Hand-over after the visit to the microphone kit packer

The customer packs low-cost studio microphones for home recording, and wants a shock mount in every box: a holder that carries the microphone on a stand and keeps knocks and rumble away from it. Volume is 100,000 a year. They want to pay no more than 2 euros for it, assembled.

What it must fit
- Cylindrical microphones of 43 to 46 mm diameter and up to 0.35 kg, held near their balance point.
- Stands with a 5/8-27 or a 3/8-16 stud, with at least 6 mm of thread engaged on either.
- A tray in the carton that takes 120 mm across the holder.

What it must do
- Stand vibration from 25 Hz upwards should reach the microphone weakened.
- The microphone can swing 5 mm across its axis in any direction before anything hard touches.
- The user puts the microphone in and takes it out without tools, and pushes with no more than 40 N.
- It may hang straight down for months and must not slip out.
- It aims at least 90 degrees either way from straight, and stays at any angle in between. It should hold twice the microphone's weight after an easy hand tightening of 1 N m. Strong users will reach 2 N m.
- People grab it by its edge. Allow for 40 N along the microphone's axis and 30 N across it, without lasting damage.
- Many customers use light boom arms, so the mount may weigh 90 g at most.

Where it lives
Indoors, from dry heated rooms in winter to humid ones in summer. The same unit has to work in both.

# The design

## What the numbers ask for

The microphone weighs 0.35 × 9.81 = 3.4 N. A sprung mass weakens vibration only above 1.41 times its natural frequency, so 25 Hz calls for 17.7 Hz or less. With 0.35 kg, that allows a stiffness of 4.3 N/mm.

Three loads size the rest: the weight at its lever from the tilt joint, the 40 and 30 N grabs at the side edge, level with the microphone's axis, and a steady hold on the smallest body after the largest has been in.

## Hanging the microphone

Steel coil springs could be soft enough, but they have little damping and would ring beside a microphone. A moulded rubber web needs its own tool and curing time. Braided elastic cord is bought by the metre and its braid adds damping, so the 2 euro aim decides for cord.

A cradle hangs inside a closed frame on two loops of 3 mm cord, one for each end. Each loop passes round the far side of four posts on the frame's diagonals. The front loop therefore pulls the cradle back and the rear loop pulls it forward, and it centres itself.

The loops are cut at 335 and 330 mm and stretched by about a third, where the cord pulls 2 N. That is 6 N per unit of strain. The spans are 25 to 27 mm long. One of 27 mm, or 20 mm unstretched, has 0.30 N/mm along itself and 0.07 N/mm across. Sixteen spans at their angles add up to about 2.5 N/mm across the microphone and 2.0 N/mm along it. With 0.35 kg that gives 13.5 and 12 Hz.

## How wide the frame becomes

The cradle's rings are 53 mm across. A 46 mm body opens the 40.2 mm bore and moves the ring out by about 2.9 mm, to a radius of 29.4 mm. The frame's inward dips come to 39 mm, which leaves 9.6 mm even if a ring is pushed level with the rail. Outside them come 4 mm of rail, 7.2 mm of post for the cords, and a 2.2 mm cap.

The frame is 104 mm wide, and 105 mm over the caps on the diagonals. Using the whole 120 mm would lengthen the spans, but also the lever to the tilt joint, and the stiffness doesn't need it.

The posts are open cleats, not holes. A loop can be closed on the bench and then stretched over them.

## Gripping 43 to 46 mm

A closed ring that admits 46 mm leaves 1.5 mm all round a 43 mm body. A screwed clamp covers the range, but adds pieces, cost and a step for the user. A split cradle that springs open does it in one piece, but can't be trusted alone for months.

Its bore is 40.2 mm, well under the smallest body, because the cords pull the rings outward and nylon creeps. Large windows leave three bridges, which grip over 20 mm of length. The cords cross the inside of each ring, stand into the bore and touch the body too. A 30 degree cone and then a ramp of about 9 degrees wedge the cradle open as the microphone enters.

Opening the 5.7 mm thick ring from a mean radius of 23.65 to 26.55 mm strains it by 2.85 × (1/23.65 − 1/26.55) = 1.3%, and more at the slots' floors. Glass-filled nylon has too little stretch for that, so the cradle is plain PA6. It takes up moisture before it is strung.

## Holding any angle

A toothed joint holds firmly, but 36 teeth give steps of 10 degrees. A friction hinge is stepless. A tongue under the frame sits in a forked stem, and an M5 bolt with a wing knob squeezes the fork.

The pivot lies 83.5 mm below the microphone's axis. The weight gives 3.43 N × 83.5 mm = 0.29 N m, so the target is about 0.6 N m.

The tongue is 6 mm over two flat pads of 13 mm, in a fork of 6.2 mm, so each cheek bends 0.1 mm. At 1 N m on the knob the bolt pulls about 620 N, with friction of 0.25 under the hub. I estimate that bending the cheeks uses 260 N of that in moist nylon and 390 N in dry. Moist, the pads hold 2 × 0.25 × 360 N × 4.6 mm = 0.8 N m; dry, about 0.5 N m.

The fork's floor is 10.5 mm from the pivot. The tongue's shoulder lands on it at 110 degrees each way.

## Frame, stem and knob in glass-filled nylon

The 30 N grab bends the tongue most at its root, where it thins toward the rail: 30 × 71.5 mm on a section of 11.3 by 5.4 mm gives 39 MPa, before any local peak. Plain moist nylon yields at around 40 MPa, so the frame is PA6-GF30. Die-cast zinc is stronger, but the frame holds about 20 cm³ and would weigh some 130 g alone. The 90 g limit rules it out. The stem and knob use the same grade.

## Two stand threads

A brass insert with a 5/8-27 thread is moulded into the stem. Brass stands up to repeated steel studs, and the mould needs no unscrewing core. A bought plastic adapter converts it to 3/8-16, and comes out with a coin.

The insert steps from 18 to 17.2 mm after its first 6 mm, which keeps a 1.7 mm wall at its inner end, where the stem has narrowed.

## Moulding and pressing 100,000 a year

Four injection moulds make the frame, cradle, stem and knob.

- The frame parts at the middle of its rail, with 1 degree of draft each way. Two side pins form the pads and pivot hole, so the pads stay flat on a drafted tongue.
- The cradle's slots open toward its ends, along the pull. Two slides form the windows.
- The stem's cheeks are cored through the insert's bore.
- The knob is moulded round the bolt's head, and its wings are cored from behind.

Small brass sleeves, stamped from strip, close the cord loops. Cord, bolt, nut, insert and adapter are bought.

## Putting it together

1. Crimp each cord into a loop.
2. Hold the cradle in the frame with its split toward the neck, and stretch one loop over each ring and the four cleats.
3. Press the nut into the stem, where three crush ribs keep it.
4. Slide the fork over the tongue, and screw the knob's bolt through into the nut.
5. Screw in the adapter.

## Check against the brief

- **Bodies of 43 to 46 mm:** to be tested; the push and the hold are judged below.
- **Stand threads:** met. The insert gives a 5/8-27 stud 10.6 mm of thread. The adapter gives a 3/8-16 stud up to 12 mm, of which a 9.5 mm stud reaches 7.5 mm past the plain mouth, and itself engages 6.8 mm in the insert.
- **120 mm tray:** met, 105 mm.
- **Vibration from 25 Hz:** to be tested with 0.35 kg, where by calculation weakening starts at 19 Hz. Missed with microphones under about 0.2 kg, where it starts above 25 Hz. Ask the packer for the lightest, and soften the cord to suit.
- **5 mm of swing:** met as drawn, with at least 8 mm left after 1.4 mm of sag with a 46 mm body. The thumb screw must clear the frame by 5 mm too.
- **40 N to push in, no tools:** missed in some cases. I estimate 36 N for a 46 mm body with a rounded tail, 52 N for a quite blunt one, and 86 N if the cradle is still dry. The bore must widen until any 46 mm body enters a dry cradle within 40 N. The force to take it out isn't shown, and must be worked out for that bore.
- **Hanging for months:** missed. I estimate that a 43 mm body holds over 10 N when new, sinking toward 4 N, against 3.4 N of weight. A 46 mm body left in for long may set the rings, so that a 43 mm one is no longer held. That is too little over someone's head: a thumb screw must close the split on the body. It alone will hold a 43 mm one, as the push calls for a bore of about 46 − 5.8 × 40/86 = 43.3 mm.
- **90 degrees each way:** met, 110 degrees.
- **Twice the weight at 1 N m:** missed at the extremes. It holds about 0.8 N m when moist, 0.5 N m when dry or with the widest fork, and about 0.1 N m with both. Up to about 1.4 N m on the knob then restores 0.6 N m. Thicker pads must limit the widest fork's bend to 0.09 mm a cheek, which leaves 270 N and 0.6 N m when dry. That barely reaches the target, so a dry joint must confirm it.
- **2 N m on the knob:** to be tested; the nut's seat may settle a little, and 1 N m must still give the joint its hold afterwards.
- **40 N along the axis:** missed in humid rooms. The joint slips first, at about 10 N after 1 N m of tightening. Against its end stop the slim neck takes the full load, and I estimate local yielding above about 31 N in moist nylon. The neck must be thickened to carry 50 N, a quarter over the load, because the 31 N is an estimate.
- **30 N across:** to be tested. The tongue sees 39 MPa, but the fork's cheeks need proof.
- **Dry and humid rooms:** missed for the push, the joint's hold and the neck, as above.
- **90 g:** met, 73 g, which leaves 17 g for the thumb screw and the thicker neck.
- **2 euros:** not costed. The bought cord and a hinge without washers serve it; the thumb screw doesn't.

## Still to do

The model below has none of this yet, and all of it holds up its release.

1. Draw the clamped cradle with its wider bore. Push a blunt 46 mm body into it dry and out again, and age one there, then clamp a 43 mm one and age it hanging.
2. Redraw pads and neck, and load them, the fork's cheeks and the nut's seat dry and moist.
3. Settle the cord with the packer, and cost the mount.

design.py (build123d, millimetres) builds the pieces and their assembly, and ends with product, the parts list, where each made piece names the folder of its shop programs. Its other words: bodies: what moves as one, the first standing still; joins: how the copies of a body hold; joints: a tree, each at 0 in the pose drawn; after: joints that move first; holds_by: the pair that keeps a setting, or hand, or load; stops: copies that meet at the end of a range; order: each copy with the way it comes from, and how far; show: about six seconds of the product at work; stands: false if it is held, hung or bolted down; mounted: what a wall, door or bench holds; set: formed after fitting; comes_out: pulls right out; flexes: a piece that bends as the hinge; slings: cloth or cord fast to two bodies; in_place: wound, tied or threaded where it sits; carries: the load of its use; yearly: how many are made in a year; spec: the ratings, loads, sizes and flows of such a product.

FILE: design.py
from math import acos, atan2, cos, degrees, hypot, radians, sin, tan

from build123d import *


DRAFT, FINE_DRAFT, ROOT_R = 1, 0.5, 0.4

# Frame
FRAME_R, RAIL_W, RAIL_DEPTH, RAIL_EDGE = 52, 4.5, 10.5, 0.7
DIAGONALS = (-45, 45, 135, 225)
DIP_AT, DIP_R, DIP_W = 58, 15, 4
NECK_W, NECK_END, NECK_RAIL, NECK_CORNER_R = 19, 70, 4, 1.5
CORNER_R, SHOULDER_R, HEEL_R, INNER_CORNER_R = 4, 5, 2.5, 1
POST_W, POST_T, POST_EDGE = 12.4, 4, 1
CAP_AT, CAP_W, CAP_DEPTH, CAP_TIP, CAP_T, CAP_CORNER, CAP_EDGE = 50.2, 17.5, 9, 1.2, 2.2, 0.6, 0.4
MARK_D, MARK_DEPTH = 2.5, 0.25
MARKS = ((23.5, 43.5), (43.5, 23.5), (43.5, -23.5), (23.5, -43.5), (8.5, -49.5), (7.2, -67.8))
PIVOT_AT, TONGUE_T, TONGUE_SHOULDER, TONGUE_BLEND = 83.5, 5.5, 10, 1.5
TONGUE_R, STOP_LAND = 7.5, 1.5  # the tongue's round end, and the flats that end the tilt
PAD_D, PAD_SPAN = 13, 6  # the flat friction pads that the cheeks squeeze

# Cradle
BORE_R, TUBE_R, RING_BORE_R, RING_R = 20.1, 23.2, 23.2, 26.5  # a body of 43 to 46 springs the bore open; the cord lies between it and the tabs
CRADLE_L, RING_L, RING_ROOT_R, SLOT_DEPTH = 44, 7.5, 1.2, 5.5
BRIDGE_W, WINDOW_L, WINDOW_R, SPLIT_W = 25, 25.5, 3, 9
SLOT_AT, SLOT_W, SLOT_FLOOR_R = 10.3, 2, 0.8
THROAT_R, THROAT_L, LEAD_IN, LEAD_IN_R = 20.8, 28, 30, 0.7  # the ledge inside each ring slopes to wedge the bore open
SEAT_L = 20  # the bridges grip the body over this length, with a shallow ramp from each ring's throat

# Cords: the front loop lies over the rear one beside each post
CORD_D, CORD_BEND = 2.6, 1.8  # 3 mm cord, thinned by a stretch of one third
FRONT_LEVEL, FRONT_KNEE, REAR_LEVEL, REAR_KNEE = 48.6, 4.5, 46.4, 5.8
CHORD_AT, SLOT_MOUTH = 19.8, 25
CORD_PLANE = CRADLE_L / 2 - SLOT_DEPTH + CORD_D / 2

# Crimp
CRIMP_L, CRIMP_W, CRIMP_T, CRIMP_BEND, CRIMP_SEAM = 11, 3.1, 0.3, 0.5, 0.1
NOTCHES, NOTCH_PITCH, NOTCH_W = 6, 1.6, 0.7
BITE = 0.5  # the teeth between the notches turn into the cord

# Stem; a section is half its width, half its depth, and its corner's x and y
STEM_L, FOOT_CHAMFER, BOSS_D, BOSS_AT = 26, 1.5, 12, 10.5
HEAD_SECTION, FOOT_SECTION, SOLE_SECTION = (9.2, 9, 7.5, 8), (11.7, 11.3, 9, 8.7), (10.7, 10.4, 7.8, 7.6)
FORK_W, FORK_DEPTH, FORK_ROOT_R = PAD_SPAN + 0.2, 10.5, 1  # the knob bends each cheek 0.1 onto its pad
NUT_BOSS_AT = 12.5  # stands past the bolt's tip
CORING_FROM, CORING_R, CORING_CORNER, CORING_END = 5.2, 7.2, 0.6, 6  # pockets in the cheeks

# Insert
STAND_D, STAND_PITCH = 15.875, 0.941  # 5/8-27 UNS microphone stand thread
INSERT_D, INSERT_L, GROOVE_D, GROOVE_W = 18, 12, 17.2, 2
KNURLED_L = 6  # beyond it the insert steps down to the groove's diameter, to leave a wall where the stem narrows
SOCKET_THREAD, SOCKET_LEAD_IN, SOCKET_CORE_D = 11, 0.4, 14.9  # the plain end of the bore seals on the core pin

# Pivot
BOLT_D, BOLT_PITCH, BOLT_L, BOLT_HEAD, HEX_AF, NUT_H = 5, 0.8, 35, 3.5, 8, 4.7  # ISO 4017 and ISO 4032 M5
PIVOT_HOLE, NUT_AT, NUT_PLAY, BOLT_SUNK = 5.3, 6, 0.15, 12.5
RIBS, RIB_R, RIB_CIRCLE = 3, 0.6, 7.6  # crush ribs that keep the nut in its pocket

# Knob
HUB_R, HUB_L, HUB_SEAM, HUB_EDGE, KNOB_H, DOME_R, KNOB_EDGE = 6.8, 8.5, 0.1, 0.5, 18.3, 25, 0.8
WING_L, WING_H, WING_CROWN_R, WING_TIP_R, WING_TAPER, WING_ROOT_R = 15.3, 17.8, 200, 2.9, 19, 1.5
WING_WALL, WING_POCKET, WING_POCKET_FROM = 1.8, 7, 7.3  # coring behind the wings

# Adapter
FLANGE_D, FLANGE_T, FLANGE_EDGE, KNURLS, KNURL_D, KNURL_DEPTH = 21.5, 4.5, 0.4, 56, 0.8, 0.3
STUD_D, STUD_PITCH = 9.525, 1.588  # 3/8-16 microphone stand thread
MOUTH_D, MOUTH_DEPTH, COIN_L, COIN_W, COIN_DEPTH, COIN_R = 11, 2, 19.5, 3, 1.5, 1
SHANK_L, RELIEF_D, RELIEF_W, SHANK_CHAMFER = 9.5, 14.4, 2, 0.7  # as long as a stand's stud

TILT, KNOB_TURN, ADAPTER_TURN, SWAY = 108, 36, -20, 20
PIVOT_Z = WING_L * sin(radians(KNOB_TURN)) + (HUB_R - WING_TIP_R) * cos(radians(KNOB_TURN)) + WING_TIP_R
AXIS_Z = PIVOT_Z + PIVOT_AT
# The tilt ends where a flat on the tongue's shoulder lies on the floor of the fork
TILT_LIMIT = 180 - degrees(atan2(TONGUE_R, TONGUE_SHOULDER) + acos(FORK_DEPTH / hypot(TONGUE_R, TONGUE_SHOULDER)))


def slope(angle):
    return tan(radians(angle))


def drafted(outline, height, angle=DRAFT):
    """Prisms that narrow by the draft as they rise from the faces of an outline."""
    prisms = [Solid.extrude(face, (0, 0, height)) for face in outline.faces()]
    return [p.draft(p.faces().filter_by(Plane.XY, reverse=True), Plane.XY, angle) for p in prisms]


def frame_outline(inset, dip, neck, corner, shoulder, heel):
    """The outer or the inner edge of the rail."""
    with BuildSketch(mode=Mode.PRIVATE) as outline:
        Circle(FRAME_R - inset)
        with PolarLocations(DIP_AT, len(DIAGONALS), DIAGONALS[0]):
            Circle(DIP_R + dip, mode=Mode.SUBTRACT)
        fillet([v for v in vertices() if abs(v.Y) > NECK_W and abs(v.X) > NECK_W], corner)
        Rectangle(NECK_W - 2 * neck, NECK_END - neck, align=(Align.CENTER, Align.MAX))
        fillet(vertices().group_by(Axis.Y)[1], shoulder)
        fillet(vertices().group_by(Axis.Y)[0], heel)
    return outline.sketch


def cleat():
    """A post under a crowned cap, standing along x."""
    with BuildPart(mode=Mode.PRIVATE) as tee:
        with BuildSketch(mode=Mode.PRIVATE) as cap:
            with BuildLine():
                tips = (CAP_AT + CAP_TIP, -CAP_W / 2), (CAP_AT + CAP_TIP, CAP_W / 2)
                Polyline(tips[0], (CAP_AT, -CAP_W / 2), (CAP_AT, CAP_W / 2), tips[1])
                ThreePointArc(tips[1], (CAP_AT + CAP_T, 0), tips[0])
            make_face()
            fillet(vertices(), CAP_CORNER)
        add(drafted(cap.sketch, CAP_DEPTH / 2))
        fillet(faces().sort_by(Axis.Z)[-1].edges(), CAP_EDGE)
        mirror(about=Plane.XY)
        root = DIP_AT - DIP_R - DIP_W / 4
        with BuildSketch(Plane.YZ.offset(root)):
            RectangleRounded(POST_W, POST_T, POST_EDGE)
        extrude(amount=CAP_AT + CAP_TIP / 2 - root)
    return tee.part


def frame_flank():
    """The frame's front half from the side: the rail's face sweeps up to the tongue's shoulder."""
    lean = radians(TILT_LIMIT - 90)
    shoulder = Vector(TONGUE_SHOULDER - PIVOT_AT, TONGUE_R)
    land, root = shoulder + Vector(cos(lean), -sin(lean)) * STOP_LAND, (-NECK_END - ROOT_R, RAIL_DEPTH / 2)
    with BuildSketch(mode=Mode.PRIVATE) as flank:
        with BuildLine():
            CenterArc((-PIVOT_AT, 0), TONGUE_R, 90, 90)
            Polyline((-PIVOT_AT, TONGUE_R), shoulder, land)
            TangentArc(root, land, tangent=(-1, 0))
            Polyline(root, (2 * FRAME_R, RAIL_DEPTH / 2), (2 * FRAME_R, 0), (-PIVOT_AT - TONGUE_R, 0))
        make_face()
    return flank.sketch


def make_frame():
    with BuildSketch(mode=Mode.PRIVATE) as outline:
        add(frame_outline(0, 0, 0, CORNER_R, HEEL_R, HEEL_R))
        Rectangle(TONGUE_T, PIVOT_AT + 2 * TONGUE_R, align=(Align.CENTER, Align.MAX))
        fillet([v for v in vertices().group_by(Axis.Y)[1] if abs(v.X) < TONGUE_T], TONGUE_BLEND)
        add(frame_outline(RAIL_W, DIP_W, NECK_RAIL, INNER_CORNER_R, SHOULDER_R, NECK_CORNER_R), mode=Mode.SUBTRACT)
    with BuildPart() as frame:
        add(drafted(outline.sketch, TONGUE_R + 1))
        with BuildSketch(Plane.YZ):
            add(frame_flank())
        extrude(amount=2 * FRAME_R, both=True, mode=Mode.INTERSECT)
        front = [e for f in faces() if f.normal_at().Z > slope(2 * DRAFT) for e in f.edges()]
        fillet([e for e in front if front.count(e) == 1 and e.center().Z > RAIL_EDGE], RAIL_EDGE)
        mirror(about=Plane.XY)
        with PolarLocations(0, len(DIAGONALS), DIAGONALS[0]):
            add(cleat())
        # Friction pads and pivot hole
        with Locations(Location((0, -PIVOT_AT, 0), (0, 90, 0))):
            Cylinder(PAD_D / 2, PAD_SPAN)
            Cylinder(PIVOT_HOLE / 2, PAD_SPAN, mode=Mode.SUBTRACT)
        # Ejector marks
        with BuildSketch(Plane.XY.offset(RAIL_DEPTH / 2)):
            with Locations([(side * x, y) for x, y in MARKS for side in (1, -1)]):
                Circle(MARK_D / 2)
        extrude(amount=-MARK_DEPTH, mode=Mode.SUBTRACT)
    return frame.part


def bore_and_split():
    """The room inside the cradle's front half."""
    end, seat = CRADLE_L / 2, Vector(BORE_R + SEAT_L / 2 * slope(FINE_DRAFT), SEAT_L / 2)
    throat = Vector(THROAT_R, THROAT_L / 2)
    mouth = throat.Y + (RING_BORE_R - throat.X) / slope(LEAD_IN)
    with BuildPart(mode=Mode.PRIVATE) as room:
        with BuildSketch(Plane.XZ):
            Polygon((0, 0), (BORE_R, 0), seat, throat, (RING_BORE_R, mouth), (RING_BORE_R + (end - mouth) * slope(DRAFT), end), (0, end), align=None)
            fillet(vertices().filter_by_position(Axis.Y, 0, end, (False, False)), LEAD_IN_R)
        revolve()
        with BuildSketch():
            Rectangle(SPLIT_W, 2 * RING_R, align=(Align.CENTER, Align.MAX))
        extrude(amount=end, taper=-FINE_DRAFT)
    return room.part


def make_cradle():
    end = CRADLE_L / 2
    floor, back = end - SLOT_DEPTH, end - RING_L
    with BuildPart() as cradle:
        with BuildSketch(Plane.XZ):
            Polygon((0, 0), (TUBE_R, 0), (TUBE_R, back - (RING_R - TUBE_R) * slope(3 * DRAFT)), (RING_R, back),
                    (RING_R - RING_L * slope(DRAFT), end), (0, end), align=None)
            fillet(vertices().group_by(Axis.Y)[1], RING_ROOT_R)
            fillet(vertices().group_by(Axis.Y)[-1].sort_by(Axis.X)[-1], ROOT_R)
        revolve()
        add(bore_and_split(), mode=Mode.SUBTRACT)
        # Cord slots, with round floors
        for plane in (Plane.XZ, Plane.YZ):
            with BuildSketch(plane):
                with Locations((-SLOT_AT, floor), (SLOT_AT, floor)):
                    Trapezoid(SLOT_W + 2 * RING_L * slope(DRAFT), RING_L, 90 - DRAFT, rotation=180, align=(Align.CENTER, Align.MAX))
                fillet(vertices().group_by(Axis.Y)[0], SLOT_FLOOR_R)
            extrude(amount=RING_R, both=True, mode=Mode.SUBTRACT)
        mirror(about=Plane.XY)
        # Windows
        with BuildSketch(Plane.XZ):
            with PolarLocations(BRIDGE_W / 2, 2):
                Trapezoid(WINDOW_L + 2 * RING_R * slope(DRAFT), RING_R, 90 - DRAFT, rotation=90, align=(Align.CENTER, Align.MAX))
            fillet([v for v in vertices() if abs(v.X) < BORE_R], WINDOW_R)
        extrude(amount=RING_R, both=True, mode=Mode.SUBTRACT)
    return cradle.part


def cord_path(level, knee, side):
    """From the crimp round the far side of each post, and through the slots of the ring on that side."""
    leg, behind = (POST_W + CORD_D) / 2, -(POST_T + CORD_D) / 2
    points = [(DIAGONALS[0], level, CRIMP_SEAM, behind)]
    for a in DIAGONALS:
        points += [(a, level, leg, behind), (a, level, leg, knee),
                   (a + 45, SLOT_MOUTH, -SLOT_AT, CORD_PLANE), (a + 45, CHORD_AT, -SLOT_AT, CORD_PLANE),
                   (a + 45, CHORD_AT, SLOT_AT, CORD_PLANE), (a + 45, SLOT_MOUTH, SLOT_AT, CORD_PLANE),
                   (a + 90, level, -leg, knee), (a + 90, level, -leg, behind)]
    points += [(DIAGONALS[0], level, -CRIMP_SEAM, behind)]
    with BuildLine(mode=Mode.PRIVATE) as path:
        FilletPolyline([Vector(r, t, side * z).rotate(Axis.Z, a) for a, r, t, z in points], radius=CORD_BEND)
    return path.wire()


def cord_loop(level, knee, side):
    path = cord_path(level, knee, side)
    with BuildPart() as cord:
        with BuildSketch(Plane(path @ 0, z_dir=path % 0)):
            Circle(CORD_D / 2)
        sweep(path=path)
    return cord.part


def make_front_cord():
    return cord_loop(FRONT_LEVEL, FRONT_KNEE, 1)


def make_rear_cord():
    return cord_loop(REAR_LEVEL, REAR_KNEE, -1)


def make_crimp():
    with BuildPart() as crimp:
        with BuildSketch(Plane.XZ):
            with Locations((0, CORD_D / 2)):
                RectangleRounded(CRIMP_W, CORD_D, CRIMP_BEND + CRIMP_T)
                RectangleRounded(CRIMP_W - 2 * CRIMP_T, CORD_D - 2 * CRIMP_T, CRIMP_BEND, mode=Mode.SUBTRACT)
            with Locations((0, CORD_D)):
                Rectangle(CRIMP_SEAM + 2 * CRIMP_T, CRIMP_T + BITE, align=(Align.CENTER, Align.MAX))
        extrude(amount=CRIMP_L / 2, both=True)
        # Toothed seam
        with BuildSketch(Plane.XY.offset(CORD_D)):
            Rectangle(CRIMP_SEAM, CRIMP_L)
            with GridLocations(0, NOTCH_PITCH, 1, NOTCHES):
                Rectangle(CRIMP_SEAM + 2 * CRIMP_T, NOTCH_W)
        extrude(amount=-CRIMP_T - BITE, mode=Mode.SUBTRACT)
    return crimp.part


def cushion(width, depth, x, y):
    """The stem's section: four shallow arcs."""
    with BuildSketch(mode=Mode.PRIVATE) as section:
        with BuildLine():
            for side in (1, -1):
                ThreePointArc((side * x, -y), (side * width, 0), (side * x, y))
                ThreePointArc((-x, side * y), (0, side * depth), (x, side * y))
        make_face()
    return section.sketch


def fork_gap():
    with BuildPart(mode=Mode.PRIVATE) as gap:
        with BuildSketch(Plane.XZ):
            Trapezoid(FORK_W + 2 * FORK_DEPTH * slope(FINE_DRAFT), 2 * FORK_DEPTH, 90 - FINE_DRAFT, rotation=180)
            fillet(vertices().group_by(Axis.Y)[0], FORK_ROOT_R)
        extrude(amount=STEM_L / 2, both=True)
    return gap.part


def cheek_pockets():
    """They are cored through the insert's bore."""
    with BuildSketch(mode=Mode.PRIVATE) as coring:
        Circle(CORING_R)
        Rectangle(2 * CORING_FROM, 2 * CORING_R, mode=Mode.SUBTRACT)
        fillet(vertices(), CORING_CORNER)
    return [Pos(0, 0, INSERT_L - STEM_L) * pocket for pocket in drafted(coring.sketch, STEM_L - INSERT_L - CORING_END)]


def make_insert(bored=True):
    with BuildPart(mode=Mode.PRIVATE) as insert:
        with BuildSketch(Plane.XZ):
            Rectangle(GROOVE_D / 2, INSERT_L, align=Align.MIN)
            Rectangle(INSERT_D / 2, KNURLED_L, align=Align.MIN)
            with Locations((INSERT_D / 2, KNURLED_L / 2)):
                Rectangle(INSERT_D - GROOVE_D, GROOVE_W, mode=Mode.SUBTRACT)
            if bored:
                Rectangle(SOCKET_CORE_D / 2, INSERT_L, align=Align.MIN, mode=Mode.SUBTRACT)
                Rectangle(STAND_D / 2, SOCKET_THREAD, align=Align.MIN, mode=Mode.SUBTRACT)
                chamfer(vertices().sort_by_distance((0, 0))[0], SOCKET_LEAD_IN)
        revolve()
    return insert.part


def make_stem(socket=True):
    with BuildPart() as stem:
        for z, section in ((-STEM_L, SOLE_SECTION), (FOOT_CHAMFER - STEM_L, FOOT_SECTION), (0, HEAD_SECTION)):
            with BuildSketch(Plane.XY.offset(z)):
                add(cushion(*section))
        loft(ruled=True)
        with BuildSketch():
            add(cushion(*HEAD_SECTION))
            split(bisect_by=Plane.ZX)
        revolve(axis=Axis.X, revolution_arc=180)
        for reach in (-BOSS_AT, NUT_BOSS_AT):
            with BuildSketch(Plane.YZ):
                Circle(BOSS_D / 2)
            extrude(amount=reach, taper=DRAFT)
        # Fork, pivot hole and nut pocket
        add(fork_gap(), mode=Mode.SUBTRACT)
        with BuildSketch(Plane.YZ):
            Circle(PIVOT_HOLE / 2)
        extrude(amount=BOSS_AT, both=True, taper=-FINE_DRAFT, mode=Mode.SUBTRACT)
        with BuildSketch(Plane.YZ.offset(NUT_AT)):
            RegularPolygon((HEX_AF + NUT_PLAY) / 2, 6, major_radius=False)
        extrude(amount=BOSS_AT, taper=-FINE_DRAFT, mode=Mode.SUBTRACT)
        with BuildSketch(Plane.YZ.offset(NUT_AT)):
            with PolarLocations(RIB_CIRCLE / 2 + RIB_R, RIBS, 90):
                Circle(RIB_R)
        extrude(amount=NUT_H, taper=FINE_DRAFT)
        if socket:
            add([*cheek_pockets(), Pos(0, 0, -STEM_L) * make_insert(bored=False)], mode=Mode.SUBTRACT)
    return stem.part


def make_bolt():
    with BuildPart(mode=Mode.PRIVATE) as bolt:
        with BuildSketch():
            RegularPolygon(HEX_AF / 2, 6, major_radius=False)
        extrude(amount=BOLT_HEAD)
        Cylinder(BOLT_D / 2, BOLT_L, align=(Align.CENTER, Align.CENTER, Align.MAX))
    return bolt.part


def wing_outline():
    with BuildSketch(mode=Mode.PRIVATE) as wings:
        with BuildLine():
            Polyline((0, 0), (0, -HUB_R), (WING_L, -HUB_R))
            tip = JernArc((WING_L, -HUB_R), (1, 0), WING_TIP_R, 180 - WING_TAPER)
            flank = PolarLine(tip @ 1, WING_L, direction=tip % 1)
            Line(flank @ 1, (0, 0))
        wing = make_face()
        add(wing.rotate(Axis.Z, 180))
        Circle(HUB_R)
        fillet([v for v in vertices() if abs(v.Y) < HUB_R / 2 and abs(v.X) < HUB_R], WING_ROOT_R)
    return wings.sketch


def wing_pockets():
    with BuildSketch(mode=Mode.PRIVATE) as coring:
        add(wing_outline())
        offset(amount=-WING_WALL)
        Circle(WING_POCKET_FROM, mode=Mode.SUBTRACT)
        fillet([v for v in vertices() if hypot(v.X, v.Y) < WING_L / 2], 2 * ROOT_R)
    return [Pos(0, 0, HUB_L) * pocket for pocket in drafted(coring.sketch, WING_POCKET)]


def make_knob(cored=True):
    with BuildPart() as knob:
        with Locations((0, 0, HUB_L)):
            add(drafted(wing_outline(), KNOB_H))
        with Locations((0, 0, WING_H - WING_CROWN_R)):
            Sphere(WING_CROWN_R, rotation=(90, 0, 0), mode=Mode.INTERSECT)
        fillet(faces().filter_by(GeomType.SPHERE).edges(), KNOB_EDGE)
        with Locations((0, 0, KNOB_H - DOME_R)):
            Sphere(DOME_R, arc_size1=degrees(acos((HUB_R - KNOB_EDGE) / DOME_R)), align=None)
        with BuildSketch(Plane.XY.offset(HUB_L)):
            Circle(HUB_R - HUB_SEAM)
        extrude(amount=-HUB_L, taper=DRAFT)
        fillet(edges().sort_by(Axis.Z)[0], HUB_EDGE)
        if cored:
            add(wing_pockets(), mode=Mode.SUBTRACT)
            with Locations((0, 0, BOLT_SUNK)):
                add(make_bolt(), mode=Mode.SUBTRACT)
    return knob.part


def make_adapter():
    with BuildPart() as adapter:
        with BuildSketch():
            Circle(FLANGE_D / 2)
        extrude(amount=FLANGE_T)
        chamfer(edges().sort_by(Axis.Z)[-1], FLANGE_EDGE)
        with PolarLocations((FLANGE_D + KNURL_D) / 2 - KNURL_DEPTH, KNURLS):
            Cylinder(KNURL_D / 2, 3 * FLANGE_T, mode=Mode.SUBTRACT)
        with Locations((0, 0, FLANGE_T)):
            Cylinder(MOUTH_D / 2, 2 * MOUTH_DEPTH, mode=Mode.SUBTRACT)
        with BuildSketch(Plane.XZ):
            with Locations((0, FLANGE_T)):
                RectangleRounded(COIN_W, 2 * COIN_DEPTH, COIN_R)
        extrude(amount=COIN_L / 2, both=True, mode=Mode.SUBTRACT)
        # Shank, 5/8-27 UNS outside and 3/8-16 inside
        with BuildSketch(Plane.XZ):
            Polygon((0, 0), (0, -SHANK_L), (STAND_D / 2 - SHANK_CHAMFER, -SHANK_L), (STAND_D / 2, SHANK_CHAMFER - SHANK_L),
                    (STAND_D / 2, -RELIEF_W), (RELIEF_D / 2, -RELIEF_W), (RELIEF_D / 2, 0), align=None)
        revolve()
        Cylinder(STUD_D / 2, 3 * SHANK_L, mode=Mode.SUBTRACT)
    return adapter.part


def make_nut():
    with BuildPart() as nut:
        with BuildSketch():
            RegularPolygon(HEX_AF / 2, 6, major_radius=False)
            Circle(BOLT_D / 2, mode=Mode.SUBTRACT)
        extrude(amount=NUT_H)
    return nut.part


PIVOT = (0, 0, PIVOT_Z)
STEM_WAY = (0, -sin(radians(TILT)), -cos(radians(TILT)))

if __name__ == "__main__":
    upright = Location((0, 0, AXIS_Z), (90, 0, 0))
    stem_at = Location(PIVOT, (-TILT, 0, 0))
    knob_at = Location(PIVOT) * Rot(KNOB_TURN, 0, 0) * Plane((-BOSS_AT, 0, 0), (0, 1, 0), (-1, 0, 0)).location
    crimp_at = upright * Rot(0, 0, DIAGONALS[0])
    crimp = make_crimp()
    assembly = Compound(children=[
        upright * make_frame(),  # Frame-1
        upright * make_cradle(),  # Cradle-1
        upright * make_front_cord(),  # Front cord-1
        upright * make_rear_cord(),  # Rear cord-1
        crimp_at * Location((FRONT_LEVEL, 0, -POST_T / 2), (0, 180, 0)) * crimp,  # Crimp-1
        crimp_at * Location((REAR_LEVEL, 0, POST_T / 2)) * crimp,  # Crimp-2
        stem_at * make_stem(),  # Stem-1
        stem_at * Pos(0, 0, -STEM_L) * make_insert(),  # Insert-1
        stem_at * Location((0, 0, -STEM_L), (180, 0, ADAPTER_TURN)) * make_adapter(),  # Adapter-1
        stem_at * Plane.YZ.offset(NUT_AT).location * make_nut(),  # Nut-1
        knob_at * make_knob(),  # Knob-1
        knob_at * Pos(0, 0, BOLT_SUNK) * make_bolt(),  # Bolt-1
    ])

product = {
    "name": "Microphone shock mount",
    "yearly": 100000,
    "pieces": {
        "Frame": {"folder": "frame", "material": "PA6-GF30", "finish": "black plastic"},
        "Cradle": {"folder": "cradle", "material": "PA6", "finish": "black plastic"},
        "Stem": {"folder": "stem", "material": "PA6-GF30", "finish": "black plastic"},
        "Knob": {"folder": "knob", "material": "PA6-GF30", "finish": "black plastic"},
        # The insert's knurl is left undrawn
        "Insert": {"bought": f"knurled brass mould-in insert 5/8-27, {INSERT_D} x {INSERT_L}", "material": "brass C360", "finish": "brass",
                   "threads": [{"male": False, "d": STAND_D, "pitch": STAND_PITCH, "from": [0, 0, 0], "to": [0, 0, SOCKET_THREAD]}]},
        "Adapter": {"bought": "microphone stand thread adapter, 5/8-27 male to 3/8-16 female, knurled flange", "material": "PA6-GF30", "finish": "black plastic",
                    "threads": [{"male": True, "d": STAND_D, "pitch": STAND_PITCH, "from": [0, 0, -RELIEF_W], "to": [0, 0, -SHANK_L]},
                                {"male": False, "d": STUD_D, "pitch": STUD_PITCH, "from": [0, 0, FLANGE_T - MOUTH_DEPTH], "to": [0, 0, -SHANK_L]}]},
        "Crimp": {"folder": "crimp", "material": "brass C260", "finish": "nickel", "set": True},
        "Front cord": {"bought": "braided elastic cord 3 x 335, 2 N at 33% stretch", "material": "rubber", "finish": "black fabric"},
        "Rear cord": {"bought": "braided elastic cord 3 x 330, 2 N at 33% stretch", "material": "rubber", "finish": "black fabric"},
        "Bolt": {"bought": f"ISO4017 M{BOLT_D}x{BOLT_L}"},
        "Nut": {"bought": f"ISO4032 M{BOLT_D}"},
    },
    "bodies": {"stem": ["Stem-1", "Insert-1", "Adapter-1", "Nut-1"],
               "knob": ["Knob-1", "Bolt-1"],
               "frame": ["Frame-1", "Front cord-1", "Rear cord-1", "Crimp-1", "Crimp-2"],
               "cradle": ["Cradle-1"]},
    "joins": [["Knob-1", "Bolt-1", "overmould"], ["Stem-1", "Insert-1", "overmould"], ["Nut-1", "Stem-1", "press"],
              ["Crimp-1", "Front cord-1", "crimp"], ["Crimp-2", "Rear cord-1", "crimp"],
              # The loops have no knot: they are hooked round posts and tabs, and their tension keeps them there
              *[[cord, piece, "tie"] for cord in ("Front cord-1", "Rear cord-1") for piece in ("Frame-1", "Cradle-1")]],
    # The cheeks are drawn unbent: from 0, a last quarter turn of the knob draws them onto the tongue's pads
    "joints": [{"name": "clamp", "type": "screw", "on": "stem", "moves": "knob", "at": PIVOT, "axis": [-1, 0, 0], "pitch": BOLT_PITCH,
                "range": [0, 360 * (BOLT_L - BOLT_SUNK - BOSS_AT - NUT_AT) / BOLT_PITCH], "comes_out": True},
               {"name": "tilt", "type": "hinge", "on": "stem", "moves": "frame", "at": PIVOT, "axis": [-1, 0, 0], "range": [TILT - TILT_LIMIT, TILT + TILT_LIMIT],
                "after": {"clamp": 180}, "holds_by": ["Frame-1", "Stem-1"]},
               # The cradle floats on both cords in every direction until their braid is taut
               {"name": "sway", "type": "hinge", "on": "frame", "moves": "cradle", "at": [CHORD_AT, -CORD_PLANE, AXIS_Z], "axis": [1, 0, 0],
                "range": [-SWAY, SWAY], "flexes": "Front cord-1"}],
    "slings": [[cord, "frame", "cradle"] for cord in ("Front cord-1", "Rear cord-1")],
    "stops": [{"joint": "tilt", "at": at, "between": ["Frame-1", "Stem-1"]} for at in (TILT - TILT_LIMIT, TILT + TILT_LIMIT)],
    # The stem is moulded round the insert, not pushed over it
    "order": [{"put": ["Insert-1"]},
              {"put": ["Stem-1"], "from": [-way for way in STEM_WAY], "travel": 15},
              {"put": ["Nut-1"], "from": [1, 0, 0], "travel": 10},
              {"group": "basket", "steps": [
                  {"put": ["Frame-1"]},
                  {"put": ["Cradle-1"], "from": [0, -1, 0], "travel": 40},
                  # Each cord is first crimped into a loop in a hand press, and then stretched over tabs and cleats
                  {"put": ["Crimp-2"], "from": [0, -1, 0], "travel": 10},
                  {"put": ["Rear cord-1"], "in_place": "threaded"},
                  {"put": ["Crimp-1"], "from": [0, 1, 0], "travel": 10},
                  {"put": ["Front cord-1"], "in_place": "threaded"}]},
              {"put": ["@basket"], "from": [-way for way in STEM_WAY], "travel": 30},
              # The knob is moulded round the bolt's head, not pushed over it
              {"group": "knob", "steps": [{"put": ["Bolt-1"]}, {"put": ["Knob-1"], "from": [-1, 0, 0], "travel": 20}]},
              {"put": ["@knob"], "from": [-1, 0, 0], "travel": 30},
              {"put": ["Adapter-1"], "from": STEM_WAY, "travel": 15}],
    "show": [{"move": {"clamp": 180}, "seconds": 0.7}, {"move": {"tilt": 130}, "seconds": 1.5}, {"move": {"tilt": 0}, "seconds": 1.5}, {"move": {"clamp": 0}, "seconds": 0.7},
             *[{"move": {"sway": share * SWAY}, "seconds": 0.35} for share in (-0.35, 0.3, -0.2, 0.1, 0)]],
    "carries": [{"on": ["Cradle-1"], "newtons": 3.5}],
    "spec": {"grams": 73, "mates": [["Insert-1", "5/8-27"], ["Adapter-1", "3/8-16"]],
             "loads": [{"joint": "clamp", "newton_metres": 2},
                       {"on": "Frame-1", "newtons": 40, "way": [0, -1, 0], "at": [FRAME_R, 0, AXIS_Z]},
                       {"on": "Frame-1", "newtons": 30, "way": [-1, 0, 0], "at": [FRAME_R, 0, AXIS_Z]}]},
    "stands": False,
    "mounted": ["Adapter-1"],
}
